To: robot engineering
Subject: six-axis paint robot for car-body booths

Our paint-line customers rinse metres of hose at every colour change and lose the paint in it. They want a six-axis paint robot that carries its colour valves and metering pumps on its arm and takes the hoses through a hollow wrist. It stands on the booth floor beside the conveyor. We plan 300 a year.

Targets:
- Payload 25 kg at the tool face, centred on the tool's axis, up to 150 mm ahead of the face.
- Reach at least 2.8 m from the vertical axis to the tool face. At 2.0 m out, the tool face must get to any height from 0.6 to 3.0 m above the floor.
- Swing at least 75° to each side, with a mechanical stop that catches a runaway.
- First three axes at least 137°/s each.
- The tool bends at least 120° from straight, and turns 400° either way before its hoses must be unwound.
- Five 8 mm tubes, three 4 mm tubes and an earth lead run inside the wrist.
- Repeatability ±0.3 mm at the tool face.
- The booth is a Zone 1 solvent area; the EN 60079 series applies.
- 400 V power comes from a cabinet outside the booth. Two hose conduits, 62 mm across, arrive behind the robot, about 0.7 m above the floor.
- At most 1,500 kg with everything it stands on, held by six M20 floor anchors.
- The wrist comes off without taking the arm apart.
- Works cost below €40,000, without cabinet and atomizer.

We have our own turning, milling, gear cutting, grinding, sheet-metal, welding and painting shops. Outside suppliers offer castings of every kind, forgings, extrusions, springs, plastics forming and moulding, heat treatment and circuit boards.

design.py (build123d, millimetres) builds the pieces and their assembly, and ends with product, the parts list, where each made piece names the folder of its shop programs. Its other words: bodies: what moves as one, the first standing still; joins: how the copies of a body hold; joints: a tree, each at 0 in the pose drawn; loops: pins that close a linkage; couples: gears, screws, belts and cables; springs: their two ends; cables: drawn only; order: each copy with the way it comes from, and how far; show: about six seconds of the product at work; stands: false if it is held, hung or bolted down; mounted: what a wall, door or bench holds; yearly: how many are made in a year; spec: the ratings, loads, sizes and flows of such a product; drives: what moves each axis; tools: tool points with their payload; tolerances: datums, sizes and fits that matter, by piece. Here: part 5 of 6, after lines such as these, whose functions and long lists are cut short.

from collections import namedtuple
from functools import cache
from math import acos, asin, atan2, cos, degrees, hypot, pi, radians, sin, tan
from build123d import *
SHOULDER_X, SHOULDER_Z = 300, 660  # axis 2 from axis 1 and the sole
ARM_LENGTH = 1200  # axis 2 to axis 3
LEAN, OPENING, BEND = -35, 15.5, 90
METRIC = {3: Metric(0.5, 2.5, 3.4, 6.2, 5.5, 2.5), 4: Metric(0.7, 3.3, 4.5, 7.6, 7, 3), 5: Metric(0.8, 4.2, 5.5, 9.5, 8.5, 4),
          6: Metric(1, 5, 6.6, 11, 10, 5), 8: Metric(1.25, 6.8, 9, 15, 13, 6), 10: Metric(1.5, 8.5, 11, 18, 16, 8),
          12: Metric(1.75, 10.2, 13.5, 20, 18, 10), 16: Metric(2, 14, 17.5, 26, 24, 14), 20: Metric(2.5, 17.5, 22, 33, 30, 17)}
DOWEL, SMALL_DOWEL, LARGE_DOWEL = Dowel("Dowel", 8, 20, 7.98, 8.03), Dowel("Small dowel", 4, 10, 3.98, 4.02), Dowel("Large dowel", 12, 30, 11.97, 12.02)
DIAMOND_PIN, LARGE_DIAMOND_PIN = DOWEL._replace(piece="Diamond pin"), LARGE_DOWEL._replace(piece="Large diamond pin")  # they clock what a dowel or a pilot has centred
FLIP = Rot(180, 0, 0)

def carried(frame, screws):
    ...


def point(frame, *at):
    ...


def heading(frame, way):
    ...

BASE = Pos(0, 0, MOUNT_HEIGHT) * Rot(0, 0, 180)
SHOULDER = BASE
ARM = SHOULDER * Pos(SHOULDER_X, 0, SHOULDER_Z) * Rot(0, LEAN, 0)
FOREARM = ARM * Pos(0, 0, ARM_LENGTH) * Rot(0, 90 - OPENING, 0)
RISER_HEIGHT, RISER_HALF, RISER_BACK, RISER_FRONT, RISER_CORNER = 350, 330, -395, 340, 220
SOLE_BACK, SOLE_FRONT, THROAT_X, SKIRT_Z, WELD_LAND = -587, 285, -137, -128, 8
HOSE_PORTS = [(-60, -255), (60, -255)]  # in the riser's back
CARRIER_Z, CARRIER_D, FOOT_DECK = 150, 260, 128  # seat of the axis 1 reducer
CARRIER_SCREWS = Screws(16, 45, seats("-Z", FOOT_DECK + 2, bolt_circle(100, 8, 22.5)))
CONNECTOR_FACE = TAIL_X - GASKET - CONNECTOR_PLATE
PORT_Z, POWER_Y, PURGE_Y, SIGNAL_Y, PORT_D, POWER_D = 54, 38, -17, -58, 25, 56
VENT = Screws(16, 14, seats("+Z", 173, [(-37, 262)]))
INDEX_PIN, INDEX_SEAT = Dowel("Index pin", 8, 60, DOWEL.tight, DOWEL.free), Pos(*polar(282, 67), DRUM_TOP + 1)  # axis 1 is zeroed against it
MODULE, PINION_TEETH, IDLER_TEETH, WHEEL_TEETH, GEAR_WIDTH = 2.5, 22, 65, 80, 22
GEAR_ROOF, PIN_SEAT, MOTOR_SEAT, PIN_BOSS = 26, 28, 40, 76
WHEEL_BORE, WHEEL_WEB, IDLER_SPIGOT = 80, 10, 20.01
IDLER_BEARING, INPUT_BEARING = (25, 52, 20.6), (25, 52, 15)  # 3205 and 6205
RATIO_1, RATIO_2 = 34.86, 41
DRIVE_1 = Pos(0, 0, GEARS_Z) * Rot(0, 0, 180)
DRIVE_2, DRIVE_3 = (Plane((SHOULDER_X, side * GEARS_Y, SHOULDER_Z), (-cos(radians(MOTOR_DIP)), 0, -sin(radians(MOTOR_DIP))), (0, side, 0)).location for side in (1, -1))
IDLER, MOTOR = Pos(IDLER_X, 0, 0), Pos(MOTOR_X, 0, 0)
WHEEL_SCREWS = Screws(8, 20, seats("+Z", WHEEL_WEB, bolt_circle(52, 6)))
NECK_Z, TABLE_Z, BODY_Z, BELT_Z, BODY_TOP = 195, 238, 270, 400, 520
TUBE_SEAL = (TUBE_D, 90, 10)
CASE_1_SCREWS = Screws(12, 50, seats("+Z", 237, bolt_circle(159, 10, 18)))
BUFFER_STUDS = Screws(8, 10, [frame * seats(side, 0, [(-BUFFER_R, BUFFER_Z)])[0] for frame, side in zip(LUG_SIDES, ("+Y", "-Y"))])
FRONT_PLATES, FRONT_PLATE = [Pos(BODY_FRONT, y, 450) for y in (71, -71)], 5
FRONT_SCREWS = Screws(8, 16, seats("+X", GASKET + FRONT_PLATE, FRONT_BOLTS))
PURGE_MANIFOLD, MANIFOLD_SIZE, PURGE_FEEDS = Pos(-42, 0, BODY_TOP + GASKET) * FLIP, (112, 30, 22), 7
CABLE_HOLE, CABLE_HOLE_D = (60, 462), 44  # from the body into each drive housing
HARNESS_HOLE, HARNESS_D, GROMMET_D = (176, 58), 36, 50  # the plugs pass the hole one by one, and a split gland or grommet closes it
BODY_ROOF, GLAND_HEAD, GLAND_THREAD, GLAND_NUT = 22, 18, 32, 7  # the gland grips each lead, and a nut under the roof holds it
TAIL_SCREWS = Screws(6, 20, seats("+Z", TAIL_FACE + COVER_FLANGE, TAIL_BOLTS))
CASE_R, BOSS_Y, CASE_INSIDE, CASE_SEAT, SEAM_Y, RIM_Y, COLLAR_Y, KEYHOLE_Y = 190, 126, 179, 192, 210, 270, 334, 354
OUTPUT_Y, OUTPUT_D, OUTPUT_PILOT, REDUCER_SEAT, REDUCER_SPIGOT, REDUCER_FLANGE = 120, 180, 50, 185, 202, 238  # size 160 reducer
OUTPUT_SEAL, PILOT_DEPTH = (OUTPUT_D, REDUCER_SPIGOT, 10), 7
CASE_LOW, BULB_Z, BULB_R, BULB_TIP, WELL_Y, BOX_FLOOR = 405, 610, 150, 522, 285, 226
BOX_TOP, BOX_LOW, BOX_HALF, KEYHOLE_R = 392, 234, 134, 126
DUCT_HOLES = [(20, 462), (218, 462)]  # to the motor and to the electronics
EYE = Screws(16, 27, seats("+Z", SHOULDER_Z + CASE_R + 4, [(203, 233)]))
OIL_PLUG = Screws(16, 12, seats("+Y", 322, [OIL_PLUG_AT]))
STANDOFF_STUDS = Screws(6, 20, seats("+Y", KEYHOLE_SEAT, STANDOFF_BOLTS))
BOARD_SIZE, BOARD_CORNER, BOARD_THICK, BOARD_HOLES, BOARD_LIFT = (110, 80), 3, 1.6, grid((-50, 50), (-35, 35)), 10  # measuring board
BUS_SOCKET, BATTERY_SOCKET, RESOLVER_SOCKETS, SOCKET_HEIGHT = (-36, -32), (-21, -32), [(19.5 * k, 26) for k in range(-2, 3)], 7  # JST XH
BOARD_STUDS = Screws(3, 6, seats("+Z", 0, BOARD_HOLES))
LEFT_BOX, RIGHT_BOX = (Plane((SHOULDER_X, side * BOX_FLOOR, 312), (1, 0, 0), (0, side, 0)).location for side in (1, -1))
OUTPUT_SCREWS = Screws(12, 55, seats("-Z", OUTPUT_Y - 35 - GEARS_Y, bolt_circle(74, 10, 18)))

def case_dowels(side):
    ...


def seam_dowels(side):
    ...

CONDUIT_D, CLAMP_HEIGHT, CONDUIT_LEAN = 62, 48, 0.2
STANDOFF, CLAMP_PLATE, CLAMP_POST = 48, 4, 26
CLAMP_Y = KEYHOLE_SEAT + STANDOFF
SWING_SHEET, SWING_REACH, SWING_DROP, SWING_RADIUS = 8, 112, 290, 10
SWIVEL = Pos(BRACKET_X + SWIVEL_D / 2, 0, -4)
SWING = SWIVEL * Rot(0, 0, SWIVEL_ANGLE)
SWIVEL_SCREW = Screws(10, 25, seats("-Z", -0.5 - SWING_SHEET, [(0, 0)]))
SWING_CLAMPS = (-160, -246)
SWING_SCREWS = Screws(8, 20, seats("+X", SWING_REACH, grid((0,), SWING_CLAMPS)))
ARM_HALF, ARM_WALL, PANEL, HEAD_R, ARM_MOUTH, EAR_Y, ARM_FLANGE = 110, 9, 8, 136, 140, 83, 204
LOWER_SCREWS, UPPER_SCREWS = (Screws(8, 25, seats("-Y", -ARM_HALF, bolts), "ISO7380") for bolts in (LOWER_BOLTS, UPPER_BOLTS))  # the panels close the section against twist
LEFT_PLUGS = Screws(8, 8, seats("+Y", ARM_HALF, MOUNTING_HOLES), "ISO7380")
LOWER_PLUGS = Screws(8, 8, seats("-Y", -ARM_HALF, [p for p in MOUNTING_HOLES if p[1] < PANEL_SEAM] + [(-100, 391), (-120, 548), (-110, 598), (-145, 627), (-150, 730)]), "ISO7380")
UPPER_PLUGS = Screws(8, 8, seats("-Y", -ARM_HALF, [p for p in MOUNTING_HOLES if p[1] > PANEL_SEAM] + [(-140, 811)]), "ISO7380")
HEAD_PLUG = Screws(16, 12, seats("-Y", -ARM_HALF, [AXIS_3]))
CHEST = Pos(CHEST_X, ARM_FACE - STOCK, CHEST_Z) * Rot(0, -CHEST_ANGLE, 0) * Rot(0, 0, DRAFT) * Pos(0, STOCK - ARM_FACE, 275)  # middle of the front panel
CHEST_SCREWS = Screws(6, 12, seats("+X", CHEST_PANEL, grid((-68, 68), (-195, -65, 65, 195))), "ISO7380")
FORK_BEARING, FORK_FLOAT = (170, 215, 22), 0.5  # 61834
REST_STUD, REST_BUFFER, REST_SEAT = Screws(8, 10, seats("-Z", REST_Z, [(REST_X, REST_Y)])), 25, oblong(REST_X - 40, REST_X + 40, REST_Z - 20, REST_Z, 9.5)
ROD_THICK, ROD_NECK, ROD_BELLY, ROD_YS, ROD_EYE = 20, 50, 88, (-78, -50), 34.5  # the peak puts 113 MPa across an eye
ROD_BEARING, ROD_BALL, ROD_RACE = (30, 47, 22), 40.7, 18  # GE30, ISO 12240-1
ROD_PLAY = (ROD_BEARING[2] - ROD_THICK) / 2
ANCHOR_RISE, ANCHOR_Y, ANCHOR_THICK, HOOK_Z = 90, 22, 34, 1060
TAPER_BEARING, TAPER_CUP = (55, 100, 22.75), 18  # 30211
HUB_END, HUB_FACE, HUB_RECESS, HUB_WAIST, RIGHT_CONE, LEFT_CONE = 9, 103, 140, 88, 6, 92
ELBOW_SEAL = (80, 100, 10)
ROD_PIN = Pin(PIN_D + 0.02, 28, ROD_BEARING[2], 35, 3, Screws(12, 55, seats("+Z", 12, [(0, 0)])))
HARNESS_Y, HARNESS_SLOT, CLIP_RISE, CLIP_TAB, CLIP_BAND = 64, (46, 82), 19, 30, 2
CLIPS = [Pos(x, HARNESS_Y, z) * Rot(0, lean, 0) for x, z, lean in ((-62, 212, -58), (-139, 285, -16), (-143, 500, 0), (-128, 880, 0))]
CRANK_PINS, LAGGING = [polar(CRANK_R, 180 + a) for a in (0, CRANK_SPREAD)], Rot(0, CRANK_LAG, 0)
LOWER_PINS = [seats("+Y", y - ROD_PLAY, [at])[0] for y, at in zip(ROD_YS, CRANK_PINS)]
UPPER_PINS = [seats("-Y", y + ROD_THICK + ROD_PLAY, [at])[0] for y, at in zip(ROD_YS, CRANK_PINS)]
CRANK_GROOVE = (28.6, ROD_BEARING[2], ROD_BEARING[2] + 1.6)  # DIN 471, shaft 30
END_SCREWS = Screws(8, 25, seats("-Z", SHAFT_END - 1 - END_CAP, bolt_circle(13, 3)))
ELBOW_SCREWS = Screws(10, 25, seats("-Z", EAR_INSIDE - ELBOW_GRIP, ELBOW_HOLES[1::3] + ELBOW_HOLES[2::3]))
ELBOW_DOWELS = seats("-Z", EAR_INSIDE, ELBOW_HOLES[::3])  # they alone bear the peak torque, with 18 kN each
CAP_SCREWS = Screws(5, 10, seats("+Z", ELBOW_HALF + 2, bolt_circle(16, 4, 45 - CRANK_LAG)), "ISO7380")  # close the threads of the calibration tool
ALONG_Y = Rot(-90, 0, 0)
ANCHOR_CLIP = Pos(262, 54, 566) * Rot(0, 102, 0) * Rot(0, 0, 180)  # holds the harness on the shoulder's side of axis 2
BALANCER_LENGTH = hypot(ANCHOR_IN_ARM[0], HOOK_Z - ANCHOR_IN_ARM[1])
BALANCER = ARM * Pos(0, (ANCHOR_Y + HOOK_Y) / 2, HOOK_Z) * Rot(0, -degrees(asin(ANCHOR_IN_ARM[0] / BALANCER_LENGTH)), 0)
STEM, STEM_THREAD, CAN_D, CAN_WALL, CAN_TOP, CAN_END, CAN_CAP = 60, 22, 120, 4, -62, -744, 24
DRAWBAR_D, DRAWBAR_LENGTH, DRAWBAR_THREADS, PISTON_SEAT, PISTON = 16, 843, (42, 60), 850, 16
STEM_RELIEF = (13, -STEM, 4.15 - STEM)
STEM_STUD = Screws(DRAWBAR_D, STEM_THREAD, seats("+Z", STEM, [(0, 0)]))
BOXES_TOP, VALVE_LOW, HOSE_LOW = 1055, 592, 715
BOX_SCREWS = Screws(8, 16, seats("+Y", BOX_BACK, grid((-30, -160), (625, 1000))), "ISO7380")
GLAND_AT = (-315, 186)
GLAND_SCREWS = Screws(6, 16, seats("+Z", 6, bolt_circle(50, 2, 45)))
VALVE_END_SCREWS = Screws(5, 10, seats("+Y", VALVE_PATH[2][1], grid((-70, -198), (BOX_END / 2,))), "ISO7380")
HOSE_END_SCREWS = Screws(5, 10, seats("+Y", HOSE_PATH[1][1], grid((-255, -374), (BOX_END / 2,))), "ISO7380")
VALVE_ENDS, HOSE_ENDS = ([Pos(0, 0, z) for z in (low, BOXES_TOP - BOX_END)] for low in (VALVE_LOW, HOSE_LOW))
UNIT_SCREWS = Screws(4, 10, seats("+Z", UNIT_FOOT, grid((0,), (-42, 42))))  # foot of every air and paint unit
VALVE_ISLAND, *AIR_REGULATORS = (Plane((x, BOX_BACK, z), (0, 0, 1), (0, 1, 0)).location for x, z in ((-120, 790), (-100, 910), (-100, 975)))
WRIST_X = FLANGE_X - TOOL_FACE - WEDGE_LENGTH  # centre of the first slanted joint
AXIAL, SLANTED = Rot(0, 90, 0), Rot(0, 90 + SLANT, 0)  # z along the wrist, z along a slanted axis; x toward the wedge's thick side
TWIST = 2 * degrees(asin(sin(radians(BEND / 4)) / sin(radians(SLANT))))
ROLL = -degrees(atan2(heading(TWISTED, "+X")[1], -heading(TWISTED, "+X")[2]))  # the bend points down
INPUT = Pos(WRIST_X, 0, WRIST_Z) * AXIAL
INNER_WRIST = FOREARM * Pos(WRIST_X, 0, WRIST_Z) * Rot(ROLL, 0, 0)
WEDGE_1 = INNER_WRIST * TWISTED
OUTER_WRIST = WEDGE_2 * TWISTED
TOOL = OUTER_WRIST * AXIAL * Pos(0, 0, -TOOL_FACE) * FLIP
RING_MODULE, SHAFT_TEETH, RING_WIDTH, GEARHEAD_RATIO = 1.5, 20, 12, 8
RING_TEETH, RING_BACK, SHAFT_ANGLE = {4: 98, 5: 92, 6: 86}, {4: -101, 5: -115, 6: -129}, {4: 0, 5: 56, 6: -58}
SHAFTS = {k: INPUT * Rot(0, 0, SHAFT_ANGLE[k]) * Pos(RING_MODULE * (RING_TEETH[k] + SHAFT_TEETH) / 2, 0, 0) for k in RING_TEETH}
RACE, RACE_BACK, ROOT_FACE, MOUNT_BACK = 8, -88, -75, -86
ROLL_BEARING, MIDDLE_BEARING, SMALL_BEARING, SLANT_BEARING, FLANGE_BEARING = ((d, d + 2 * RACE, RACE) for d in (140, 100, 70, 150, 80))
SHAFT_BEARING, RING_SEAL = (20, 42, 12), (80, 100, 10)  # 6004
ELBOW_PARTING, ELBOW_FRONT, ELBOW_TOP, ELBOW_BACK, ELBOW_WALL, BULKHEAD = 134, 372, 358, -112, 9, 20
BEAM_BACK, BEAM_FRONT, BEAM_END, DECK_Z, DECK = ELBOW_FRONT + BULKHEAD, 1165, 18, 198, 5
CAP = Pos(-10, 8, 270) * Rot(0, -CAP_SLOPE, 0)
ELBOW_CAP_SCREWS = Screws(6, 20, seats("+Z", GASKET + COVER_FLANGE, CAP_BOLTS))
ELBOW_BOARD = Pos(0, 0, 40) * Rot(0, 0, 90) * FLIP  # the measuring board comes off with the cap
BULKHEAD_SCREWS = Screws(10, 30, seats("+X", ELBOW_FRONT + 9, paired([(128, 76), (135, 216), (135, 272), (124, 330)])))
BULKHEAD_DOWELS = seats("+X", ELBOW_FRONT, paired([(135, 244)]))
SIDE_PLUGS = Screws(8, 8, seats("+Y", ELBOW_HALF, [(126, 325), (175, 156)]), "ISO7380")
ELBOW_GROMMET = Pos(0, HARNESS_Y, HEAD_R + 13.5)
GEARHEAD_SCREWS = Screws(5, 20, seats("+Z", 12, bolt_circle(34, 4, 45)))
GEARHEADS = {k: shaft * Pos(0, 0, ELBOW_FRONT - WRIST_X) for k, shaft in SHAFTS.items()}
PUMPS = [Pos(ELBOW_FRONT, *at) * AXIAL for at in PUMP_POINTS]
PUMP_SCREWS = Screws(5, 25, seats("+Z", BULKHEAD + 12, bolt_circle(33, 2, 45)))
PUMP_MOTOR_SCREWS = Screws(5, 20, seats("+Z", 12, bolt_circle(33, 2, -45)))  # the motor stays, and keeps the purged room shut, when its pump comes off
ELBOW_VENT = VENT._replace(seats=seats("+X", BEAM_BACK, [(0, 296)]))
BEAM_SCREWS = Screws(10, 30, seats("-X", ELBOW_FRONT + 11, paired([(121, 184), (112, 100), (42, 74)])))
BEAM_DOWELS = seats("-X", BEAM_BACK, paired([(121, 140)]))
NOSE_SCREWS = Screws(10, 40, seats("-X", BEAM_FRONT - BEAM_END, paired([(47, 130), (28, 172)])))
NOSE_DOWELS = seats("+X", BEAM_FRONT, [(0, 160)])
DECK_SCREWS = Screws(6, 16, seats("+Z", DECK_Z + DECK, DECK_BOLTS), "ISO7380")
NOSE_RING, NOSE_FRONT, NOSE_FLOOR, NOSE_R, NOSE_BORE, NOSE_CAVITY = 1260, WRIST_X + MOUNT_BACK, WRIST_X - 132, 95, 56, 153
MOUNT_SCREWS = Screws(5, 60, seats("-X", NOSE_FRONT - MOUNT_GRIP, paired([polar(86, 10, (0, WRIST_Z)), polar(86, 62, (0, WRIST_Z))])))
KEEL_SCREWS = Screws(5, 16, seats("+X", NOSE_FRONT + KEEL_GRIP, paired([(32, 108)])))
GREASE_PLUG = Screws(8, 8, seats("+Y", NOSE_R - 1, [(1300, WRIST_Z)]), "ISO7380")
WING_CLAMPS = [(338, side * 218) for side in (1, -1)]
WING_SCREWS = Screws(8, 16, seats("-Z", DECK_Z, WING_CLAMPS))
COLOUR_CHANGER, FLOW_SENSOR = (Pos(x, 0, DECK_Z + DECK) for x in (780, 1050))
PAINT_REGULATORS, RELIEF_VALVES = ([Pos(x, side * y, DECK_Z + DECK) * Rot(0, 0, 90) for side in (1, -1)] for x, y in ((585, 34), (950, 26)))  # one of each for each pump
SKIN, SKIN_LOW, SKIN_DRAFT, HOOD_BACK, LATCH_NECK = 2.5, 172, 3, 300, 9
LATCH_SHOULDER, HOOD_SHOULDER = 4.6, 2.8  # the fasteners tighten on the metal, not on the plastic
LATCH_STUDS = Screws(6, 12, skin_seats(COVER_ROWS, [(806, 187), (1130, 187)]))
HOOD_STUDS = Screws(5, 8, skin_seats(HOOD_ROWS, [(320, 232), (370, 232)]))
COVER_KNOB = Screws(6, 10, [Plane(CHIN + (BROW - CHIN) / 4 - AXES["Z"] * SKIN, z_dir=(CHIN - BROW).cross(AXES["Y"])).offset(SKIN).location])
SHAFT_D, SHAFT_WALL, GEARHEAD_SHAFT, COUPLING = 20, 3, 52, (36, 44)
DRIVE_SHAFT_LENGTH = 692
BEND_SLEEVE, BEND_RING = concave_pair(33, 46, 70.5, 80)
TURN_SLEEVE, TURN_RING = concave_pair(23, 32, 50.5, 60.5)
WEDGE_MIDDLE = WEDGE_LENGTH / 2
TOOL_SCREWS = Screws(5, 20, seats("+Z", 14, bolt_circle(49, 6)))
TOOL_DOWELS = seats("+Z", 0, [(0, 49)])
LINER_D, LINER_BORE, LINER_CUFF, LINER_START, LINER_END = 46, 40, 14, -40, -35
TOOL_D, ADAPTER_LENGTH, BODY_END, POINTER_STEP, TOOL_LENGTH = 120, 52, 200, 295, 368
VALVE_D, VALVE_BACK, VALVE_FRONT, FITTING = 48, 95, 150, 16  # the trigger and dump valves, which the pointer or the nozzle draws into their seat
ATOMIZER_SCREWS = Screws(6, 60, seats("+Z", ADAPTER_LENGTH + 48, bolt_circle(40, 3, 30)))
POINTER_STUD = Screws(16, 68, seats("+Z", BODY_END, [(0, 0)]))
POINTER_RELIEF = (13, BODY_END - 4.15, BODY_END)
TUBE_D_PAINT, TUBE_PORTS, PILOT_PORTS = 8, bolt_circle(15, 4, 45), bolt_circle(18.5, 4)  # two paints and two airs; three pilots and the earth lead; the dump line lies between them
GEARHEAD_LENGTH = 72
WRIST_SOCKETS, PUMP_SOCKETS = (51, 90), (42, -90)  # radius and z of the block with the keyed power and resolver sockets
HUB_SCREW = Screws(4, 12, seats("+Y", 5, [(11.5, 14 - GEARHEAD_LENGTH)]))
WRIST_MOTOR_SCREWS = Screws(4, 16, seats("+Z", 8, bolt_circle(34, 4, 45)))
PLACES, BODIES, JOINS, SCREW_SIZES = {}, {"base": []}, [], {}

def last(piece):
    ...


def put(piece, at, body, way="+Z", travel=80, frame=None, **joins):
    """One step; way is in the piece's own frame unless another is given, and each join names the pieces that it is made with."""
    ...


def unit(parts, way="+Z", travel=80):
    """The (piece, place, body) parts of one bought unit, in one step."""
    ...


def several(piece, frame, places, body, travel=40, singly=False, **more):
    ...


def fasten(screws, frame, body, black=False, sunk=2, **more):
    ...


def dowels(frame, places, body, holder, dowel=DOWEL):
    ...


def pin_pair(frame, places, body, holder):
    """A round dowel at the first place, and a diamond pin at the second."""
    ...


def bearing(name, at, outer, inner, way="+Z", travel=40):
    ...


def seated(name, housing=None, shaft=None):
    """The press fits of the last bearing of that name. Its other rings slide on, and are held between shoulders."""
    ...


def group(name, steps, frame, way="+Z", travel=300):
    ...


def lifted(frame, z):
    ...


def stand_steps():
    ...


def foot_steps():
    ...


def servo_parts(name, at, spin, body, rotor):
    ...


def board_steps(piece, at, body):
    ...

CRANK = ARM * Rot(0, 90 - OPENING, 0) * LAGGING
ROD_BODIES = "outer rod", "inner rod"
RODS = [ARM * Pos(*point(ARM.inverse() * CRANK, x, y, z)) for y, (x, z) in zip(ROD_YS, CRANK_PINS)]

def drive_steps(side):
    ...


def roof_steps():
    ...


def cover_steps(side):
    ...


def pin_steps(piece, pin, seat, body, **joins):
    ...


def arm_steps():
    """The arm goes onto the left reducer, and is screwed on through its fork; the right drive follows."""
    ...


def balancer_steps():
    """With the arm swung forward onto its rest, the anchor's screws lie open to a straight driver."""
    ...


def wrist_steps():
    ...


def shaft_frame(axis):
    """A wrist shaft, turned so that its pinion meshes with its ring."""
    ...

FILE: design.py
def forearm_steps():
    nose = [put("Nose housing", FOREARM, "forearm"), put("Ring seal", lifted(FOREARM * INPUT, NOSE_FLOOR - WRIST_X - RING_SEAL[2]), "forearm", press="Nose housing")]
    shafts, motors = [], [put("Bulkhead", FOREARM, "forearm")]
    for axis in SHAFTS:
        at, body, pinion = lifted(shaft_frame(axis), -WRIST_X), f"shaft {axis}", f"Pinion shaft {axis}"
        nose += [bearing("Shaft bearing", lifted(at, NOSE_FLOOR - SHAFT_BEARING[2]), "forearm", body, travel=70),
                 put(pinion, shaft_frame(axis), body, travel=220), *seated("Shaft bearing", "Nose housing", pinion),
                 bearing("Shaft bearing", lifted(at, BEAM_FRONT), "forearm", body, "-Z", 70), *seated("Shaft bearing", "Nose housing", pinion),
                 put("Shaft circlip", lifted(at, BEAM_FRONT - 1.25), body, "-Z", 60, snap=pinion)]
        start = ELBOW_FRONT + GEARHEAD_SHAFT + 1
        shafts += [put("Shaft coupling", lifted(at, start + DRIVE_SHAFT_LENGTH + 1 - COUPLING[1] / 2), body,
                       [(-26, 0, 0), (0, -SHAFTS[axis].position.Y / 2, 2), (0, 0, 150)], frame=FOREARM, clamp=pinion),
                   put("Drive shaft", lifted(at, start), body, "-Z", 760, clamp="Shaft coupling"), put("Shaft coupling", lifted(at, start - COUPLING[1] / 2), body, "-Z", clamp="Drive shaft")]
        gearhead, rotor = FOREARM * GEARHEADS[axis], f"rotor {axis}"
        flange = lifted(gearhead, -GEARHEAD_LENGTH) * FLIP
        motor = [unit([("Gearhead case", gearhead, "forearm"), ("Gearhead carrier", gearhead, body), ("Gearhead sun", gearhead, rotor)]),
                 unit(servo_parts("Wrist motor", flange, flange, "forearm", rotor), travel=200), *fasten(WRIST_MOTOR_SCREWS, flange, "forearm"), *fasten(HUB_SCREW, gearhead, rotor, sunk=36)]
        motors += [*group(f"motor {axis}", motor, gearhead, "-Z"), *fasten(GEARHEAD_SCREWS, gearhead, "forearm", sunk=10)]
        JOINS.extend([[last("Shaft coupling"), last("Gearhead carrier"), "clamp"], [last("Gearhead sun"), last("Wrist motor rotor"), "clamp"]])
    nose += [*group("wrist", wrist_steps(), FOREARM, "+X"), *fasten(MOUNT_SCREWS, FOREARM, "forearm"), *fasten(KEEL_SCREWS, FOREARM, "forearm"), *fasten(GREASE_PLUG, FOREARM, "forearm")]
    steps = [put("Beam", FOREARM, "forearm"), *dowels(FOREARM, NOSE_DOWELS, "forearm", "Beam"), *pin_pair(FOREARM, BEAM_DOWELS, "forearm", "Beam"),
             *group("nose", nose, FOREARM, "+X"), *fasten(NOSE_SCREWS, FOREARM, "forearm"),
             *shafts, *group("bulkhead", motors, FOREARM, "-X"), *fasten(BEAM_SCREWS, FOREARM, "forearm", sunk=12), *deck_steps()]
    shaft = FOREARM * LAGGING * ALONG_Y
    elbow = [put("Elbow housing", FOREARM, "forearm"), put("Grommet", FOREARM * ELBOW_GROMMET, "forearm", travel=200, press="Elbow housing"),
             *pin_pair(FOREARM, BULKHEAD_DOWELS, "forearm", "Elbow housing"), *dowels(shaft, ELBOW_DOWELS, "forearm", "Elbow housing", LARGE_DOWEL), put("Elbow shaft", shaft, "forearm", "-Z", 320),
             *fasten(ELBOW_SCREWS, shaft, "forearm"), *fasten(CAP_SCREWS, shaft, "forearm"), *fasten(SIDE_PLUGS, FOREARM, "forearm")]
    return [*steps, *group("elbow housing", elbow, FOREARM, "-X"), *fasten(BULKHEAD_SCREWS, FOREARM, "forearm")]


def elbow_steps():
    crank = FOREARM * LAGGING
    return [put("Grease ring", lifted(crank * ALONG_Y, RIGHT_CONE), "forearm", "-Z", 150), put("Upper crank", crank, "forearm", "-Y", 200, press="Elbow shaft"),
            put("Shaft cap", crank * ALONG_Y, "forearm", "-Z", 150), *fasten(END_SCREWS, crank * ALONG_Y, "forearm")]


def rod_steps(k):
    """A rod comes up the arm at a slight slant, and swings onto its lower pin."""
    body, at = ROD_BODIES[k], RODS[k]
    rod = [put("Elbow rod", at, body)]
    for z, pin_body in ((0, "crank"), (ARM_LENGTH, "forearm")):
        rod += [bearing("Rod bearing", at * Pos(0, ROD_THICK / 2, z) * ALONG_Y, body, pin_body), *seated("Rod bearing", "Elbow rod")]
        JOINS.append([last("Elbow rod"), last("Rod bearing outer ring"), "stake"])
    build, fit = group(body, rod, ARM, [(-2.5 * k, 0.6, -36), (6 * k, 0.6, -34), (0, 4, -80), (10 * k, 2.6, -100), (0, 27.5, -1250)])
    swung = {"at": point(at, 0, ROD_THICK + ROD_PLAY, ARM_LENGTH - ROD_BALL / 2), "axis": heading(ARM, "+X"), "angle": 1.25}
    return [build, {**fit, "turn": swung}, *pin_steps("Rod pin", ROD_PIN, FOREARM * LAGGING * UPPER_PINS[k], "forearm", press="Upper crank, Rod bearing inner ring"),
            put("Pin circlip", lifted(CRANK * LOWER_PINS[k], CRANK_GROOVE[1]), "crank", [(0, 6, 0), (300, 0, -100)], frame=ARM, snap="Lower crank")]


def box_steps():
    frame = [put("Box plate", ARM, "vertical arm"), *(put("Valve box end", ARM * end, "vertical arm", "+Y", weld="Box plate") for end in VALVE_ENDS),
             *(put("Hose box end", ARM * end, "vertical arm", "+Y", weld="Box plate") for end in HOSE_ENDS)]
    steps = [*group("box frame", frame, ARM, "+Y"), *fasten(BOX_SCREWS, ARM, "vertical arm")]
    for piece, at in (("Valve island", VALVE_ISLAND), *(("Air regulator", at) for at in AIR_REGULATORS)):
        steps += [put(piece, ARM * at, "vertical arm", travel=200), *fasten(UNIT_SCREWS, ARM * at, "vertical arm")]
    for at in (Pos(*GLAND_AT, BOXES_TOP), Pos(*GLAND_AT, HOSE_LOW) * FLIP * Rot(0, 0, 90)):
        steps += [put("Conduit gland", ARM * at, "vertical arm"), *fasten(GLAND_SCREWS, ARM * at, "vertical arm", sunk=30)]
    for piece, ends, screws in (("Valve box shell", VALVE_ENDS, VALVE_END_SCREWS), ("Hose box shell", HOSE_ENDS, HOSE_END_SCREWS)):
        steps += [put(piece, ARM, "vertical arm", "+Y", 200), *(step for end in ends for step in fasten(screws, ARM * end, "vertical arm"))]
    return [*steps, put("Valve window", ARM, "vertical arm", "+Y", glue="Valve box shell")]


def deck_steps():
    steps = [put("Deck", FOREARM, "forearm", travel=220), *fasten(DECK_SCREWS, FOREARM, "forearm"),
             *(put("Conduit clamp", FOREARM * Pos(*at, DECK_Z + DECK), "forearm", travel=200) for at in WING_CLAMPS), *fasten(WING_SCREWS, FOREARM, "forearm")]
    for pump in PUMPS:
        steps += [put("Pump motor", FOREARM * pump, "forearm", "-Z", 260), *fasten(PUMP_MOTOR_SCREWS, FOREARM * pump, "forearm", sunk=10),
                  put("Gear pump", FOREARM * pump, "forearm"), *fasten(PUMP_SCREWS, FOREARM * pump, "forearm", sunk=55, singly=True)]
    steps.append(put("Purge valve", FOREARM * ELBOW_VENT.seats[0], "forearm"))
    for piece, at in (("Colour changer", COLOUR_CHANGER), *(("Paint regulator", at) for at in PAINT_REGULATORS), *(("Relief valve", at) for at in RELIEF_VALVES), ("Flow sensor", FLOW_SENSOR)):
        steps += [put(piece, FOREARM * at, "forearm", travel=200), *fasten(UNIT_SCREWS, FOREARM * at, "forearm")]
    return steps


def closing_steps():
    steps = [*board_steps("Measuring board", SHOULDER * LEFT_BOX, "shoulder"), *board_steps("Battery unit", SHOULDER * RIGHT_BOX, "shoulder"), *cover_steps(1), *cover_steps(-1)]
    for plate in FRONT_PLATES:
        steps += [*(put(piece, SHOULDER * plate, "shoulder", "+X", 300) for piece in ("Front gasket", "Front plate")), *fasten(FRONT_SCREWS, SHOULDER * plate, "shoulder")]
    for piece, screws, plugs in (("Lower panel", LOWER_SCREWS, LOWER_PLUGS), ("Upper panel", UPPER_SCREWS, UPPER_PLUGS)):
        steps += [put(piece, ARM, "vertical arm", [(0, -52, 0), (0, 0, 330), (0, -400, 0)]), *fasten(screws, ARM, "vertical arm", black=True), *fasten(plugs, ARM, "vertical arm")]
    swing, cap, knob = SHOULDER * SWING, FOREARM * CAP, FOREARM * COVER_KNOB.seats[0]
    cover = [put("Arm cover", FOREARM, "forearm"), put("Cover knob", knob, "forearm"), put("Knob nut", lifted(knob, -SKIN) * FLIP, "forearm")]
    return [*steps, put("Screw plug", ARM * HEAD_PLUG.seats[0], "vertical arm"), *fasten(LEFT_PLUGS, ARM, "vertical arm"),
            put("Elbow gasket", cap, "forearm"), *group("elbow cap", [put("Elbow cap", cap, "forearm"), *board_steps("Measuring board", cap * ELBOW_BOARD, "forearm")], cap),
            *fasten(ELBOW_CAP_SCREWS, cap, "forearm"),
            put("Hose hood", FOREARM, "forearm", travel=250), *several("Hood stud", FOREARM, HOOD_STUDS.seats, "forearm"),
            *group("arm cover", cover, FOREARM, travel=250), *several("Cover latch", FOREARM, LATCH_STUDS.seats, "forearm"),
            put("Swivel pin", swing, "swivel", travel=110), put("Swing arm", swing, "swivel", "-Z", 30), *fasten(SWIVEL_SCREW, swing, "swivel"),
            *(put("Conduit clamp", swing * Plane((SWING_REACH - SWING_SHEET, 0, z), (0, 1, 0), (-1, 0, 0)).location, "swivel") for z in SWING_CLAMPS), *fasten(SWING_SCREWS, swing, "swivel"),
            *dowels(TOOL, TOOL_DOWELS, "flange", "Tool flange", SMALL_DOWEL), put("Tool adapter", TOOL, "flange"), *fasten(TOOL_SCREWS, TOOL, "flange", sunk=40),
            *group("atomizer", [put("Atomizer body", TOOL, "flange"), put("Trigger valve", TOOL, "flange", "-Z", 120), put("Pointer", TOOL, "flange")], TOOL, travel=80),
            *several("Small washer", TOOL, ATOMIZER_SCREWS.seats, "flange", 110), *fasten(ATOMIZER_SCREWS, lifted(TOOL, 1.6), "flange", sunk=102)]


ORDER = [*stand_steps(), *foot_steps(), *drive_steps(1), *roof_steps(),
         put("Tail gasket", SHOULDER, "shoulder"), put("Tail cover", SHOULDER, "shoulder"), *fasten(TAIL_SCREWS, SHOULDER, "shoulder"),
         *arm_steps(), put("Front panel", ARM * CHEST, "vertical arm", "+X"), *fasten(CHEST_SCREWS, ARM * CHEST, "vertical arm"),
         *group("forearm", forearm_steps(), FOREARM, "+Y", 500), *elbow_steps(), *rod_steps(1), *balancer_steps(), *rod_steps(0), *box_steps(), *closing_steps()]


# ---------------------------------------------------------------- product
ORANGE, BLACK, STEEL, ZINC = "#e8621a paint", "#1b1c1e paint", "steel", "zinc steel"
S235, S355, IRON, CAST, ALLOY = "mild steel S235", "structural steel S355", "cast iron", "aluminium A356", "alloy steel 42CrMo4"
BILLET, SHEET, STAINLESS, GEAR_STEEL = "aluminium 6061-T6", "aluminium 5052-H32", "stainless steel 304", "case-hardening steel 16MnCr5"
MADE = [
    (S235, BLACK, "Anchor plate, Pedestal foot, Pedestal side, Pedestal end, Pedestal top, Riser sole, Riser cheek, Riser back, Riser skirt, Riser top, Foot hatch, Connector plate, Swivel boss"),
    (S235, ORANGE, "Conduit bracket, Bracket rib, Clamp plate"),
    (S355, BLACK, "Elbow rod, Balancer eye, Balancer tube"),
    (S355, ORANGE, "Stop lug, Swing arm"),
    (S355, ZINC, "Drive shaft, Cable tube, Shaft cap"),
    (IRON, BLACK, "Foot"),
    (IRON, ORANGE, "Turntable, Shoulder body, Left gear case, Right gear case"),
    (CAST, ORANGE, "Left drive housing, Right drive housing, Motor cover, Keyhole cover, Tail cover, Elbow housing, Elbow cap, Beam"),
    (CAST, BLACK, "Vertical arm, Inner housing, Wedge half, Outer housing"),
    (SHEET, ORANGE, "Front plate, Body lid"),
    (SHEET, BLACK, "Lower panel, Upper panel, Front panel"),
    (SHEET, "dark grey paint", "Box plate, Valve box end, Hose box end"),
    (SHEET, "aluminium", "Deck"),
    (BILLET, ORANGE, "Bulkhead, Nose housing, Wrist mount"),
    (BILLET, "aluminium", "Tool adapter, Clamp post"),
    (ALLOY, STEEL, "Gear wheel, Idler gear, Motor pinion, Elbow shaft, Pinion shaft 4, Pinion shaft 5, Pinion shaft 6, Ring gear 4, Ring gear 5, Ring gear 6"),
    (GEAR_STEEL, STEEL, "Bend sleeve, Turn sleeve, Flange bevel, Bend ring, Turn ring, Mitre ring"),
    (GEAR_STEEL, "blackened steel", "Tie ring"),
    ("bearing steel 100Cr6", "ground steel", "Rod pin, Anchor pin, Hook pin"),
    ("steel C45", STEEL, "Idler pin, Balancer cap, Balancer guide, Balancer piston, Drawbar, Clamp ring, Bearing spacer, Sleeve spacer, Pin collar, Centring plug"),
    ("wear steel 450 HB", "blackened steel", "Load ring"),
    ("steel C45", "blackened steel", "Bearing retainer"),
    ("ductile iron", BLACK, "Spring anchor, Upper crank"),
    ("cast steel", BLACK, "Axis 1 stop"),
    (ALLOY, BLACK, "Lower crank"),
    ("stainless spring steel 301", "stainless steel", "Small shim, Middle shim, Flange shim, Slant shim"),
    ("acetal (POM)", "white plastic", "Liner guard"),
    ("spring steel", "blackened steel", "Balancer spring"),
    (STAINLESS, "#c3d2d6 paint", "Valve box shell, Hose box shell"),
    ("stainless steel 303", "stainless steel", "Tool flange, Swivel pin, Pointer, Liner sleeve, Liner collar"),
    ("PP", "#e8621a plastic", "Arm cover, Hose hood"),  # solvent-proof; static-dissipative sheet, earthed by its metal fasteners
    ("acrylic", "#7a1420 plastic", "Valve window"),
    ("acetal (POM)", "#23282a plastic", "Atomizer body"),
    ("felt", "felt", "Root seal, Flange seal"),
    ("rubber NBR", "black rubber", "Hatch gasket, Connector gasket, Front gasket, Lid gasket, Motor gasket, Keyhole gasket, Tail gasket, Elbow gasket"),
    ("FR4", "green plastic", "Measuring board"),
]


def threads(screws, start, end, male=False):
    return [{"male": male, "d": screws.d, "pitch": METRIC[screws.d].pitch, "from": point(seat, 0, 0, -start), "to": point(seat, 0, 0, -end)} for seat in screws.seats]


def on_axis(d, z0, z1, male=True, pitch=None):
    return [{"male": male, "d": d, "pitch": pitch or METRIC[d].pitch, "from": [0, 0, z0], "to": [0, 0, z1]}]


def bought(name, grams, finish=STEEL, material="steel", **more):
    return {"bought": name, "grams": grams, "finish": finish, "material": material, **more}


def bearing_pieces(piece, name, size, grams):
    return {f"{piece} {part} ring": bought(f"{name}, {size[0]} x {size[1]} x {size[2]}", grams / 2, "ground steel", "bearing steel") for part in ("outer", "inner")}


def servo_pieces(piece, name, grams, **shaft):
    return {f"{piece} stator": bought(name, 0.58 * grams, "black paint"), f"{piece} rotor": bought(name, 0.27 * grams, **shaft),
            f"{piece} brake": bought(name, 0.11 * grams, "dark grey paint"), f"{piece} resolver": bought(name, 0.04 * grams, "aluminium", "aluminium")}


def seal_piece(size, grams):
    return bought("rotary shaft seal {} x {} x {}, type A, FKM".format(*size), grams, "black rubber", "rubber FKM")


HOLLOW_REDUCER = f"hollow cycloidal reducer size 200 with main bearing, {RATIO_1}:1, 1960 N m"
ARM_REDUCER = f"cycloidal reducer size 160 with main bearing, {RATIO_2}:1, 1600 N m"
GEARHEAD = f"planetary gearbox size 80, {GEARHEAD_RATIO}:1, with clamping hub, 50 N m"
PIECES = {
    **{name: {"folder": name.lower().replace(" ", "_"), "material": material, "finish": finish} for material, finish, names in MADE for name in names.split(", ")},
    **{name: {"bought": "{} M{}x{}".format(*size), "finish": "blackened steel" if name.startswith("Black") else ZINC} for name, size in SCREW_SIZES.items()},
    "Axis 1 reducer case": bought(HOLLOW_REDUCER, 17000, threads=threads(CASE_1_SCREWS, 22, 52)),
    "Axis 1 reducer carrier": bought(HOLLOW_REDUCER, 36000, threads=threads(CARRIER_SCREWS, 20, 50)),
    "Axis 1 reducer input": bought(HOLLOW_REDUCER, 2600, threads=threads(WHEEL_SCREWS, WHEEL_WEB, WHEEL_WEB + 12)),
    "Arm reducer case": bought(ARM_REDUCER, 5500),
    "Arm reducer output": bought(ARM_REDUCER, 15500, threads=threads(OUTPUT_SCREWS, 35, 60)),
    "Arm reducer input": bought(ARM_REDUCER, 2000, threads=threads(WHEEL_SCREWS, WHEEL_WEB, WHEEL_WEB + 12)),
    **servo_pieces("Main motor", "AC servo motor 4 kW 400 V 12.7 N m, with 24 V brake and resolver", 15000, threads=on_axis(10, 7.5 - MOTOR_SEAT, 29.5 - MOTOR_SEAT, male=False)),
    **servo_pieces("Wrist motor", "AC servo motor 1 kW 400 V 3.2 N m, with 24 V brake and resolver", 3600),
    "Gearhead case": bought(GEARHEAD, 1300, threads=threads(GEARHEAD_SCREWS, 12, 23) + threads(carried(Pos(0, 0, -GEARHEAD_LENGTH) * FLIP, WRIST_MOTOR_SCREWS), 8, 19)),
    "Gearhead carrier": bought(GEARHEAD, 650),
    "Gearhead sun": bought(GEARHEAD, 150, threads=threads(HUB_SCREW, 5.5, 14)),
    **bearing_pieces("Idler bearing", "double-row angular contact ball bearing 3205 C3", IDLER_BEARING, 180),
    **bearing_pieces("Input bearing", "deep groove ball bearing 6205 C3", INPUT_BEARING, 130),
    **bearing_pieces("Shaft bearing", "sealed ball bearing 6004-2RS", SHAFT_BEARING, 70),
    **bearing_pieces("Elbow bearing", "taper roller bearing 30211", TAPER_BEARING, 700),
    **bearing_pieces("Roll bearing", "sealed thin section bearing, four-point, preloaded, width within 0.01", ROLL_BEARING, 165),
    **bearing_pieces("Slant bearing", "sealed thin section bearing, four-point, preloaded, width within 0.01", SLANT_BEARING, 175),
    **bearing_pieces("Middle bearing", "crossed roller bearing, preloaded, width within 0.01, 21 kN and 1100 N m static", MIDDLE_BEARING, 116),
    **bearing_pieces("Small bearing", "crossed roller bearing, preloaded, width within 0.01, 15 kN static", SMALL_BEARING, 84),
    **bearing_pieces("Flange bearing", "crossed roller bearing, preloaded, width within 0.01, 490 N m static moment", FLANGE_BEARING, 110),
    **bearing_pieces("Fork bearing", "sealed deep groove ball bearing 61834-2RS C3", FORK_BEARING, 1650),
    **bearing_pieces("Rod bearing", "sealed maintenance-free spherical plain bearing GE30-2RS, 166 kN static", ROD_BEARING, 160),
    "Needle bearing": bought("sealed, greased drawn cup needle bearing HK3024-2RS, 30 x 37 x 24", 46, "ground steel", "bearing steel"),
    "Guide bush": bought("sintered bronze bush 16 x 22 x 20", 24, "bronze", "sintered bronze"),
    "Tube seal": seal_piece(TUBE_SEAL, 55), "Output seal": seal_piece(OUTPUT_SEAL, 150), "Elbow seal": seal_piece(ELBOW_SEAL, 62), "Ring seal": seal_piece(RING_SEAL, 62),
    "Bore circlip": bought("internal circlip DIN 472, bore 52", 8, "blackened steel", "spring steel"),
    "Shaft circlip": bought("external circlip DIN 471, shaft 20", 1.3, "blackened steel", "spring steel"),
    "Pin circlip": bought("external circlip DIN 471, shaft 30", 3.3, "blackened steel", "spring steel"),
    "Grease ring": bought("sheet steel sealing ring for a 30211, type AV", 14, ZINC),
    "Seam seal": bought("X-ring seal AS568-166, 171.1 x 2.62, FKM", 6, "black rubber", "rubber FKM"),
    "Harness clip": bought("rubber-lined cable clip DIN 3016, 34 x 20", 24, ZINC),
    "Cover knob": bought("flat knob 24 on a shouldered M6 stud", 9, "black plastic", threads=on_axis(6, -COVER_KNOB.length, -SKIN)),
    "Knob nut": {"bought": "ISO4032 M6"},
    "Rest buffer": bought("polyurethane buffer 30 x 25 on an M8 stud", 32, "#b08a2a rubber", "rubber", threads=on_axis(8, -REST_STUD.length, 0)),
    "Shaft coupling": bought("rigid clamp coupling 20 x 36 x 44", 230),
    "Washer": bought("heavy washer 10.5 x 32 x 3", 17, ZINC),
    "Small washer": {"bought": "ISO7089 M6"},
    "Grommet": bought("split multi-cable sealing grommet for a hole of 50", 30, "black rubber", "rubber"),
    "Harness gland": bought("split multi-cable gland M50 x 1.5 with strain relief, long thread, IP68", 95, "black plastic", "PA6", threads=on_axis(GROMMET_D, -GLAND_THREAD, -BODY_ROOF, pitch=1.5)),
    "Gland nut": bought("gland lock nut M50 x 1.5", 60, "nickel", "brass", threads=on_axis(GROMMET_D, 0, GLAND_NUT, False, 1.5)),
    "Sole seal": bought("O-ring 700 x 4, FKM", 52, "black rubber", "rubber FKM"),
    "Liner seal": bought("O-ring 48 x 3, FKM", 2, "black rubber", "rubber FKM"),
    "Liner cuff": bought("cuff with crimp ring of a convoluted antistatic PTFE hose DN 40, wire-reinforced", 60, "stainless steel", "PTFE"),
    "Purge manifold": bought("push-in air manifold, one inlet and seven outlets with 1.7 mm restrictors", 260, "aluminium", "aluminium"),
    **{dowel.piece: {"bought": f"ISO2338 {dowel.d}x{dowel.length}"} for dowel in (DOWEL, SMALL_DOWEL, LARGE_DOWEL, INDEX_PIN)},
    **{pin.piece: bought(f"diamond locating pin {pin.d} x {pin.length}, shank m6, head g6, hardened and ground", grams, "ground steel")
       for pin, grams in ((DIAMOND_PIN, 6), (LARGE_DIAMOND_PIN, 21))},
    "Lock nut": {"bought": "ISO4032 M16"},
    "Screw plug": bought("screw plug M16 with sealing collar", 26, ZINC, threads=on_axis(16, -OIL_PLUG.length, 0)),

    "Eye bolt": bought("eye bolt DIN580 M16, 700 kg, steel C15E, zinc-plated", 273, ZINC, threads=on_axis(16, -EYE.length, 0)),
    "Board standoff": bought("hexagon standoff M3 x 10, male-female", 2, "brass", "brass", threads=on_axis(3, -BOARD_STUDS.length, 0) + on_axis(3, BOARD_LIFT, BOARD_LIFT - 7, False)),
    "Clamp standoff": bought("hexagon standoff M6 x 48, male-female", 32, ZINC, threads=on_axis(6, -STANDOFF_STUDS.length, 0) + on_axis(6, STANDOFF, STANDOFF - 14, False)),
    "Stop buffer": bought("polyurethane buffer 40 x 40 on an M8 stud", 72, "black rubber", "rubber", threads=on_axis(8, -BUFFER_STUDS.length, 0)),
    "Cover latch": bought("shouldered cover fastener M6, head 24", 12, "black plastic", threads=on_axis(6, -LATCH_STUDS.length, -LATCH_SHOULDER)),
    "Hood stud": bought("shouldered cover fastener M5, head 14", 6, ZINC, threads=on_axis(5, -HOOD_STUDS.length, -HOOD_SHOULDER)),
    "Purge valve": bought("purge outlet and relief valve M16, opens at 10 mbar, 420 l/min at 45 mbar, with pressure switch (Ex ia)", 420, "dark grey paint", "aluminium", threads=on_axis(16, -VENT.length, 0)),
    "Power socket": bought("keyed flange connector MIL-DTL-5015, insert 40-9, 47 poles (1 of 46 A, 22 of 23 A, 24 of 13 A), 500 V", 260, "nickel", "aluminium"),
    "Signal socket": bought("keyed bulkhead connector M25, 19 poles, 60 V 3 A", 110, "nickel", "brass", threads=on_axis(PORT_D, -16, 0, pitch=1.5)),
    "Purge union": bought("bulkhead hose union M25", 130, "nickel", "brass", threads=on_axis(PORT_D, -16, 0, pitch=1.5)),
    "Socket nut": bought("gland lock nut M25 x 1.5", 10, "nickel", "brass", threads=on_axis(PORT_D, 0, 5, False, 1.5)),
    "Conduit clamp": bought("hinged conduit clamp NW 56, M8 insert", 130, "light grey plastic", "PA6", threads=on_axis(8, 0, 14, False)),
    "Conduit gland": bought("flanged conduit gland NW 56", 90, "grey plastic", "PA6"),
    "Pump motor": bought("AC servo gearmotor 200 W 230 V with FKM shaft seal, for a metering pump", 1600, "black paint", threads=threads(PUMP_MOTOR_SCREWS, 12, 23)),
    "Gear pump": bought("paint metering gear pump 3 cm3", 1500, "stainless steel", "stainless steel"),
    "Colour changer": bought("colour changer, 8 valves", 3200, "stainless steel", "stainless steel"),
    "Paint regulator": bought("air-piloted paint pressure regulator, 2 bar at the pump's inlet", 700, "#1f4fa0 paint", "stainless steel"),
    "Relief valve": bought("paint relief valve, opens at 12 bar, with pressure sensor, intrinsically safe (Ex ia), 4-20 mA", 520, "stainless steel", "stainless steel"),
    "Trigger valve": bought("air-piloted paint valve block: two trigger valves and a dump valve, closed by springs", 720, "stainless steel", "stainless steel",
                            threads=on_axis(POINTER_STUD.d, VALVE_FRONT, VALVE_FRONT - 22, False)),
    "Flow sensor": bought("paint flow sensor, intrinsically safe (Ex ia), NAMUR 8.2 V", 600, "stainless steel", "stainless steel"),
    "Valve island": bought("pilot valve island, 12 valves, intrinsically safe (Ex ia), 12 V 0.3 W each", 1400, "aluminium", "aluminium"),
    "Air regulator": bought("current-to-pressure air regulator, intrinsically safe (Ex ia), 4-20 mA", 650, "aluminium", "aluminium"),
    "Battery unit": bought("backup battery unit 7.2 V 4 Ah, intrinsically safe (Ex ia IIB T4), potted with its fuse and 82 ohm limiter: 7.8 V, 95 mA at most", 420, "black plastic", "ABS"),
}
PIECES["Elbow rod"]["set"] = True
PIECES["Drawbar"]["threads"] = on_axis(DRAWBAR_D, 0, DRAWBAR_THREADS[0]) + on_axis(DRAWBAR_D, DRAWBAR_LENGTH - DRAWBAR_THREADS[1], DRAWBAR_LENGTH)
PIECES["Balancer eye"]["threads"] = threads(STEM_STUD, 0, STEM_THREAD + 3)
PIECES["Balancer cap"]["threads"] = on_axis(DRAWBAR_D, STEM_RELIEF[2], STEM_THREAD - STEM)
PIECES["Balancer piston"]["threads"] = on_axis(DRAWBAR_D, PISTON_SEAT - 8, PISTON_SEAT + PISTON, False)
PIECES["Pointer"]["threads"] = on_axis(16, BODY_END - POINTER_STUD.length, POINTER_RELIEF[1])


def pin_holes(places, depth):
    """Holes that are reamed in one jig or set-up and gauged as a pair, each named by a point at a depth under its place."""
    return [{"at": point(place, 0, 0, -depth), "position": PIN_POSITION} for place in places]


PIN_POSITION = 0.06
TOLERANCES = {"Shoulder body": {"features": pin_holes(case_dowels(1) + case_dowels(-1), 5)}, "Elbow housing": {"features": pin_holes(BULKHEAD_DOWELS, 5)},
              "Bulkhead": {"features": pin_holes(BULKHEAD_DOWELS + BEAM_DOWELS, -5)}, "Beam": {"features": pin_holes(BEAM_DOWELS, 5)}}
for hand, side in (("Left", 1), ("Right", -1)):
    TOLERANCES[f"{hand} gear case"] = {"features": pin_holes(case_dowels(side), -5) + pin_holes(seam_dowels(side), 5)}
    TOLERANCES[f"{hand} drive housing"] = {"features": pin_holes(seam_dowels(side), -5)}


def hinge(name, on, moves, frame, axis="+Z", **more):
    return {"name": name, "type": "hinge", "on": on, "moves": moves, "at": point(frame), "axis": heading(frame, axis), **more}


def loop(first, second, frame):
    return {"between": [first, second], "at": point(frame), "axis": heading(frame, "+Z")}


def couple(follows, drive, ratio, *between, **more):
    return {"follows": follows, "drive": drive, "ratio": ratio, "between": list(between), **more}


JOINTS = [
    hinge("axis 1", "base", "shoulder", lifted(BASE, NECK_Z), range=[-85, 85]),
    hinge("axis 2", "shoulder", "vertical arm", ARM, "+Y", range=[-70 - LEAN, 90 - LEAN]),  # the rods keep the forearm's direction, so axis 3 opens before the parked arm leans back
    hinge("axis 3", "vertical arm", "forearm", FOREARM, "-Y", range=[15 - OPENING, 165 - OPENING]),
    hinge("axis 4", "forearm", "inner wrist", INNER_WRIST, "+X"),
    hinge("axis 5", "inner wrist", "wedge", INNER_WRIST * SLANTED),
    hinge("second slant", "wedge", "outer wrist", OUTER_WRIST * SLANTED),
    hinge("axis 6", "outer wrist", "flange", TOOL, range=[-460, 460]),  # endless in its gears; the hoses allow about this much of axes 4 and 6 together
    hinge("crank", "shoulder", "crank", ARM * Pos(0, -OUTPUT_Y, 0), "-Y"),
    *(hinge(body, "crank", body, at, "+Y") for body, at in zip(ROD_BODIES, RODS)),
    hinge("balancer", "vertical arm", "balancer", BALANCER, "+Y"),
    {**hinge("drawbar", "balancer", "drawbar", lifted(BALANCER, CAN_END), "-Z", range=[HOOK_Z - ANCHOR_RISE - BALANCER_LENGTH - 3, 80]), "type": "slide"},  # axis 2 ends its stroke
    hinge("hose swivel", "shoulder", "swivel", SHOULDER * SWIVEL, range=[-25, 60], holds_by="load"),  # it has no stops and swings as far as the conduits let it
    hinge("outer mitre", "outer wrist", "outer mitre", OUTER_WRIST * SLANTED),
    hinge("inner mitre", "inner wrist", "inner mitre", INNER_WRIST * SLANTED),
    *(hinge(name, on, name, lifted(FOREARM * INPUT, RACE_BACK)) for name, on in (("bend sleeve", "inner wrist"), ("turn sleeve", "inner wrist"), ("ring 5", "forearm"), ("ring 6", "forearm"))),
]
COUPLES = [
    couple("second slant", "axis 5", 1, "Tie ring-2", "Tie ring-1"),
    couple("bend sleeve", "axis 5", BEND_RING.teeth / BEND_SLEEVE.teeth, "Bend sleeve-1", "Bend ring-1"),
    couple("outer mitre", "axis 6", -TURN_SLEEVE.teeth / TURN_RING.teeth, "Turn ring-2", "Flange bevel-1"),
    couple("inner mitre", "outer mitre", -1, "Mitre ring-1", "Mitre ring-2"),
    couple("turn sleeve", "inner mitre", TURN_RING.teeth / TURN_SLEEVE.teeth, "Turn sleeve-1", "Turn ring-1"),
    couple("wheel 1", "axis 1", -RATIO_1, "Axis 1 reducer input-1", "Axis 1 reducer carrier-1", unit=True),
    couple("wheel 2", "axis 2", RATIO_2, "Arm reducer input-1", "Arm reducer output-1", unit=True),
    couple("wheel 3", "crank", RATIO_2, "Arm reducer input-2", "Arm reducer output-2", unit=True),
]
for k, drive in enumerate((DRIVE_1, DRIVE_2, DRIVE_3), 1):
    JOINTS += [hinge(f"{name} {k}", "shoulder", f"{name} {k}", SHOULDER * drive * at) for name, at in (("wheel", Pos()), ("idler", IDLER), ("rotor", MOTOR))]
    COUPLES += [couple(f"idler {k}", f"wheel {k}", -WHEEL_TEETH / IDLER_TEETH, f"Idler gear-{k}", f"Gear wheel-{k}"),
                couple(f"rotor {k}", f"idler {k}", -IDLER_TEETH / PINION_TEETH, f"Motor pinion-{k}", f"Idler gear-{k}")]
for k in SHAFTS:
    JOINTS += [hinge(f"{name} {k}", "forearm", f"{name} {k}", FOREARM * GEARHEADS[k]) for name in ("shaft", "rotor")]
    COUPLES += [couple(f"shaft {k}", "axis 4" if k == 4 else f"ring {k}", -RING_TEETH[k] / SHAFT_TEETH, f"Pinion shaft {k}-1", f"Ring gear {k}-1"),
                couple(f"rotor {k}", f"shaft {k}", GEARHEAD_RATIO, f"Gearhead sun-{k - 3}", f"Gearhead carrier-{k - 3}", unit=True)]
# axis: rated and peak N m after the gearing, degrees a second, and the axis that turns its motor too
# axis 5 is measured at the wedge, whose half turn bends the wrist by 140: 450 there is 350 of bend
RATINGS = {1: (1280, 3800, 137, None), 2: (1500, 4000, 137, None), 3: (1500, 4000, 137, 2), 4: (112, 300, 465, None), 5: (140, 380, 450, 4), 6: (90, 240, 535, 4)}
STROKES = [(1.5, (-40, 40, 70, 20, -35, 0)), (1.5, (50, 40, 70, 50, -35, 90)), (0.7, (50, 62, 96, 10, -10, 90)), (1.5, (-40, 62, 96, -25, -10, -90)), (1.5, (0, 0, 0, 0, 0, 0))]


# ---------------------------------------------------------------- cables and hoses
def run(body, frame, *points, shift=(0, 0, 0)):
    """Points (x, y, z) of a cable on one body; a fourth item is its heading there."""
    return [(body, Vector(point(frame * Pos(*shift), *p[:3])), heading(frame, p[3]) if p[3:] else None) for p in points]


def cable(d, finish, *runs):
    points = [p for stretch in runs for p in stretch]
    chords = [(b[1] - a[1]).normalized() for a, b in zip(points, points[1:])]
    return {"d": d, "finish": finish, "through": [[body, list(at), way or list((come + go).normalized())] for (body, at, way), come, go in zip(points, chords[:1] + chords, chords + chords[-1:])]}


def mirrored(side, *points):
    return [(x, side * y, *rest) for x, y, *rest in points]


def from_socket(port, row, y):
    """From a socket in the foot's tail up the cable tube; row and y are the cable's place in the tube."""
    z = PORT_Z - row / 2
    return run("base", BASE, (CONNECTOR_FACE + 16, port + y, z, "+X"), (-110, y, z, "+X"), (row, y, FOOT_DECK, "+Z"), (row, y, 310, "+Z"))


def through_cheek(side, x, z):
    """From the body into the cable duct of a drive housing."""
    return run("shoulder", SHOULDER, *((CABLE_HOLE[0] + x, side * y, CABLE_HOLE[1] + z, (0, side, 0)) for y in (125, 200)))


def plugged(body, board, socket):
    return run(body, board, (*socket, BOARD_LIFT + BOARD_THICK + SOCKET_HEIGHT, "-Z"))


def into_box(side, x, socket=None):
    """From the duct down to a socket of the measuring board, or to the battery."""
    hole_x, hole_z = DUCT_HOLES[1]
    end = plugged("shoulder", SHOULDER * LEFT_BOX, socket) if socket else run("shoulder", SHOULDER * RIGHT_BOX, (2 * x - 10, 26, BOARD_LIFT + 48, "-Z"))
    return run("shoulder", SHOULDER, *mirrored(side, (140, 236, hole_z + x, "+X"), (hole_x, 276, hole_z + x, (0, side, 0)), (250 + x, 322, 425), (275 + 2 * x, 312, 365))) + end


def backward(points):
    return [(body, at, way and [-w for w in way]) for body, at, way in points[::-1]]


def harness_place(lead):
    """A lead's offsets in the arm's harness of four rows and three lanes."""
    return WIRE_PITCH * (lead // 3 - 1.5), WIRE_PITCH * (lead % 3 - 1)


def up_the_arm(lead):
    """Out of the body's gland, through the anchor's clip, round the front of axis 2 in a loop that holds 270 of slack, and through the clips behind the balancer."""
    (row, y), (x, start) = harness_place(lead), HARNESS_HOLE
    round_hub = (HARNESS_LOOP + row, HARNESS_Y + y, 0, "+Z")
    return (run("shoulder", SHOULDER, *((x + row, start + y, z, "+Z") for z in (480, BODY_TOP + 16)), (x + 42, start + y - 2, BODY_TOP + 57 - row, "+X"))
            + run("shoulder", SHOULDER * ANCHOR_CLIP, (-row, -y, 0, "+Z"))
            + run("shoulder", ARM * Rot(0, 75 - LEAN, 0), round_hub) + run("vertical arm", ARM * Rot(0, -20, 0), round_hub)
            + [p for clip in (*CLIPS[:2], Pos(-144, HARNESS_Y, 325), *CLIPS[2:]) for p in run("vertical arm", ARM * clip, (row, y, 0, "+Z"))])


def over_the_elbow(lead):
    """Up the arm, a loose turn round the elbow's hub, and through the grommet into the elbow housing."""
    row, y = harness_place(lead)
    lane, r = HARNESS_Y + y, 92 - row
    return (up_the_arm(lead) + run("vertical arm", ARM, (-r, lane, ARM_LENGTH, "+Z"), (0, lane, ARM_LENGTH + r, "+X"), (72 - row / 2, lane, ARM_LENGTH + 48 - row))
            + run("forearm", FOREARM, *((row, lane, HEAD_R + z, "+Z") for z in (0, 20))))


def main_motor_cables(side):
    socket = (DRIVE_2 if side > 0 else DRIVE_3) * lifted(MOTOR, MOTOR_SEAT) * Rot(0, 0, 90 * side)
    x, z = DUCT_HOLES[0]
    power, resolver = (run("shoulder", SHOULDER, (x + k / 2, side * 270, z, (0, side, 0))) + run("shoulder", SHOULDER * socket, (-77, -side * k, 118, "+Z")) for k in (-12, 12))
    return [cable(10, POWER, from_socket(POWER_Y, -16, 10.5 * side), through_cheek(side, -8, 0), power), cable(6, SIGNAL, backward(resolver), into_box(1, -8, RESOLVER_SOCKETS[1]) if side > 0 else
            run("shoulder", SHOULDER, (68, -200, 454, "+Y"), (68, -125, 454, "+Y")) + through_cheek(1, 8, -10) + into_box(1, 8, RESOLVER_SOCKETS[2]))]


def to_elbow_board(socket):
    return run("forearm", FOREARM * CAP * ELBOW_BOARD, (*socket, 60, "-Z")) + plugged("forearm", FOREARM * CAP * ELBOW_BOARD, socket)


def forearm_motor_cables(k, sockets):
    """Power to one of the five motors in the elbow housing, and its resolver's lead to the board there."""
    power, resolver = (run("forearm", FOREARM * sockets, *((5, y, z, "+Z") for z in (-75, -12))) for y in (8, -8))
    return [cable(7, HARNESS, from_socket(POWER_Y, 9 * (k // 3) - 5, harness_place(k)[1]), over_the_elbow(k + 6),
                  run("forearm", FOREARM, (40, HARNESS_Y + harness_place(k)[1], 215 - 8 * (k // 3))), power),
            cable(5, SIGNAL, backward(resolver), to_elbow_board(RESOLVER_SOCKETS[k]))]


def conduit(side):
    """From the riser's back by the swing arm to the clamp beside axis 2."""
    z = SWING_CLAMPS[side < 0]
    at = SWING_REACH - SWING_SHEET - CLAMP_HEIGHT
    inside = [(-137, -60, -215), (200, -130, -180)] if side > 0 else [(-137, 225, -285), (130, 235, -290), (310, 20, -270)]
    outside = [(597, 100, -178), (610, 260, -198), (470, 410, -100)] if side > 0 else [(585, -90, -240), (600, -270, -200), (470, -420, -90)]
    return (run("base", BASE, *((x, -side * HOSE_PORTS[1][0], HOSE_PORTS[1][1], "+X") for x in (SOLE_BACK - 60, RISER_BACK)), *inside) + run("swivel", SHOULDER * SWING, (at, 0, z, "+Y"))
            + run("shoulder", SHOULDER, *outside, *mirrored(side, (350, 470, 150), (325, 489, 450),
                                                            (SHOULDER_X, CLAMP_Y + CLAMP_PLATE + CLAMP_POST + CLAMP_HEIGHT, SHOULDER_Z, (-CONDUIT_LEAN, 0, 1)))))


def into_hood(side):
    x, y = WING_CLAMPS[0]
    return run("forearm", FOREARM, *((at, side * y, WING_Z, "+X") for at in (x - 50, x + 45)))


def in_liner(x=0, y=0):
    """The lines lie loose in the liner and twist only as far as the tool turns; the liner floats in its guard, and is drawn at its mean place there"""
    return (run("forearm", FOREARM * INPUT, (x, y, LINER_START, "+Z")) + run("wedge", WEDGE_1 * AXIAL * Pos(11, 0, WEDGE_MIDDLE) * Rot(0, 0, -ROLL - TWIST), (x, y, 0, "+Z"))
            + run("flange", LINER_MOUTH, (x, y, LINER_END, "+Z")))


def to_atomizer(port):
    x, y, _ = point(LINER_MOUTH.inverse() * TOOL, 0.7 * port[0], 0.7 * port[1], 0)
    return (run("forearm", FOREARM * INPUT, (x, y, NOSE_RING - WRIST_X - 10, "+Z")) + in_liner(x, y) + run("flange", LINER_MOUTH, (x, y, 0, "+Z"))
            + run("flange", TOOL, *((*port, z, "+Z") for z in (ADAPTER_LENGTH, VALVE_BACK - FITTING))))


def purge_feed(k, *via):
    """Down from an outlet of the manifold."""
    return run("shoulder", SHOULDER * PURGE_MANIFOLD, (MANIFOLD_SIZE[0] * ((k + 0.5) / PURGE_FEEDS - 0.5), 0, MANIFOLD_SIZE[2] + 26, "+Z")) + run("shoulder", SHOULDER, *via)


def purge_tubes(side):
    """To the crown of the motor cover, and to both far ends of the keyhole room: the air leaves each by its cable hole."""
    (motor_x, z), (box_x, _), out = *DUCT_HOLES, (0, side, 0)
    ends = [((-10, 13), [(motor_x, RIM_Y, z + 13, out), (motor_x, BULB_TIP - 40, z + 18, out)]),
            ((-17, 3), [(140, 228, z + 12, "+X"), (box_x + 9, 276, z + 8, out), (250, 325, 540), (SHOULDER_X, 325, SHOULDER_Z + 85, "+Z")]),
            ((-10, -12), [(140, 228, z - 12, "+X"), (box_x + 9, 276, z - 8, out), (300, 335, 435), (385, 325, 365), (392, 300, BOX_LOW + 45, "-Z")])]
    return [cable(6, AIR, purge_feed(2 * k + (side > 0), (22 * k - 45, side * 50, 420)), through_cheek(side, *lane), run("shoulder", SHOULDER, *mirrored(side, *end))) for k, (lane, end) in enumerate(ends)]


def paint_tubes(side):
    """Colour changer, regulator, pump, relief valve; its bypass back to the pump's inlet; the regulator's pilot air; the pressure sensor's lead."""
    lines = [(TUBE_D_PAINT, PAINT, (670, 18, 228, "-X"), (615, 34, 228, "-X")), (TUBE_D_PAINT, PAINT, (555, 34, 228, "-X"), (471, 70, 262, "-X")),
             (TUBE_D_PAINT, PAINT, (471, 88, 280, "+X"), (700, 52, 300), (860, 44, 262), (922, 36, 236, "+X")),
             (6, PAINT, (922, 40, 218, "-X"), (840, 62, 216), (600, 78, 218), (471, 80, 253, "-X")),
             (4, AIR, (383, 214, WING_Z + 24, "+X"), (500, 130, 300), (570, 52, 304), (585, 34, DECK_Z + DECK + 71, "-Z")),
             (5, SAFE_SIGNAL, (950, 46, 226, (0, side, 0)), (900, 80, 214), (640, 92, 212), (383, 222, WING_Z - 22, "-X"))]
    return [cable(d, finish, run("forearm", FOREARM, *mirrored(side, *points))) for d, finish, *points in lines]


def along_the_deck(side, shift=0):
    """From a conduit's end to the wrist."""
    return run("forearm", FOREARM, *mirrored(side, (383, 200, WING_Z, "+X"), (560, 120, 305), (820, 62, 290), (1080, 48, 225)), shift=(0, 0, shift))


POWER, SIGNAL, HARNESS, CONDUIT, AIR, PAINT = "orange plastic", "green plastic", "light grey plastic", "#6f7777 plastic", "#2a74c8 plastic", "white plastic"
EARTH, SAFE_SIGNAL = "yellow plastic", "#7db7e8 plastic"
WIRE_PITCH, HARNESS_LOOP, WING_Z = 7.5, 116, DECK_Z + DECK + CLAMP_HEIGHT
LINER_MOUTH = Plane(point(TOOL), Vector(heading(FOREARM, "+Y")).cross(Vector(heading(TOOL, "+Z"))), heading(TOOL, "+Z")).location  # the lines arrive untwisted
MOTOR_SOCKETS = ([at * Pos(-WRIST_SOCKETS[0], 0, -GEARHEAD_LENGTH - WRIST_SOCKETS[1]) for at in GEARHEADS.values()]
                 + [at * Pos(-PUMP_SOCKETS[0], 0, PUMP_SOCKETS[1]) for at in PUMPS])
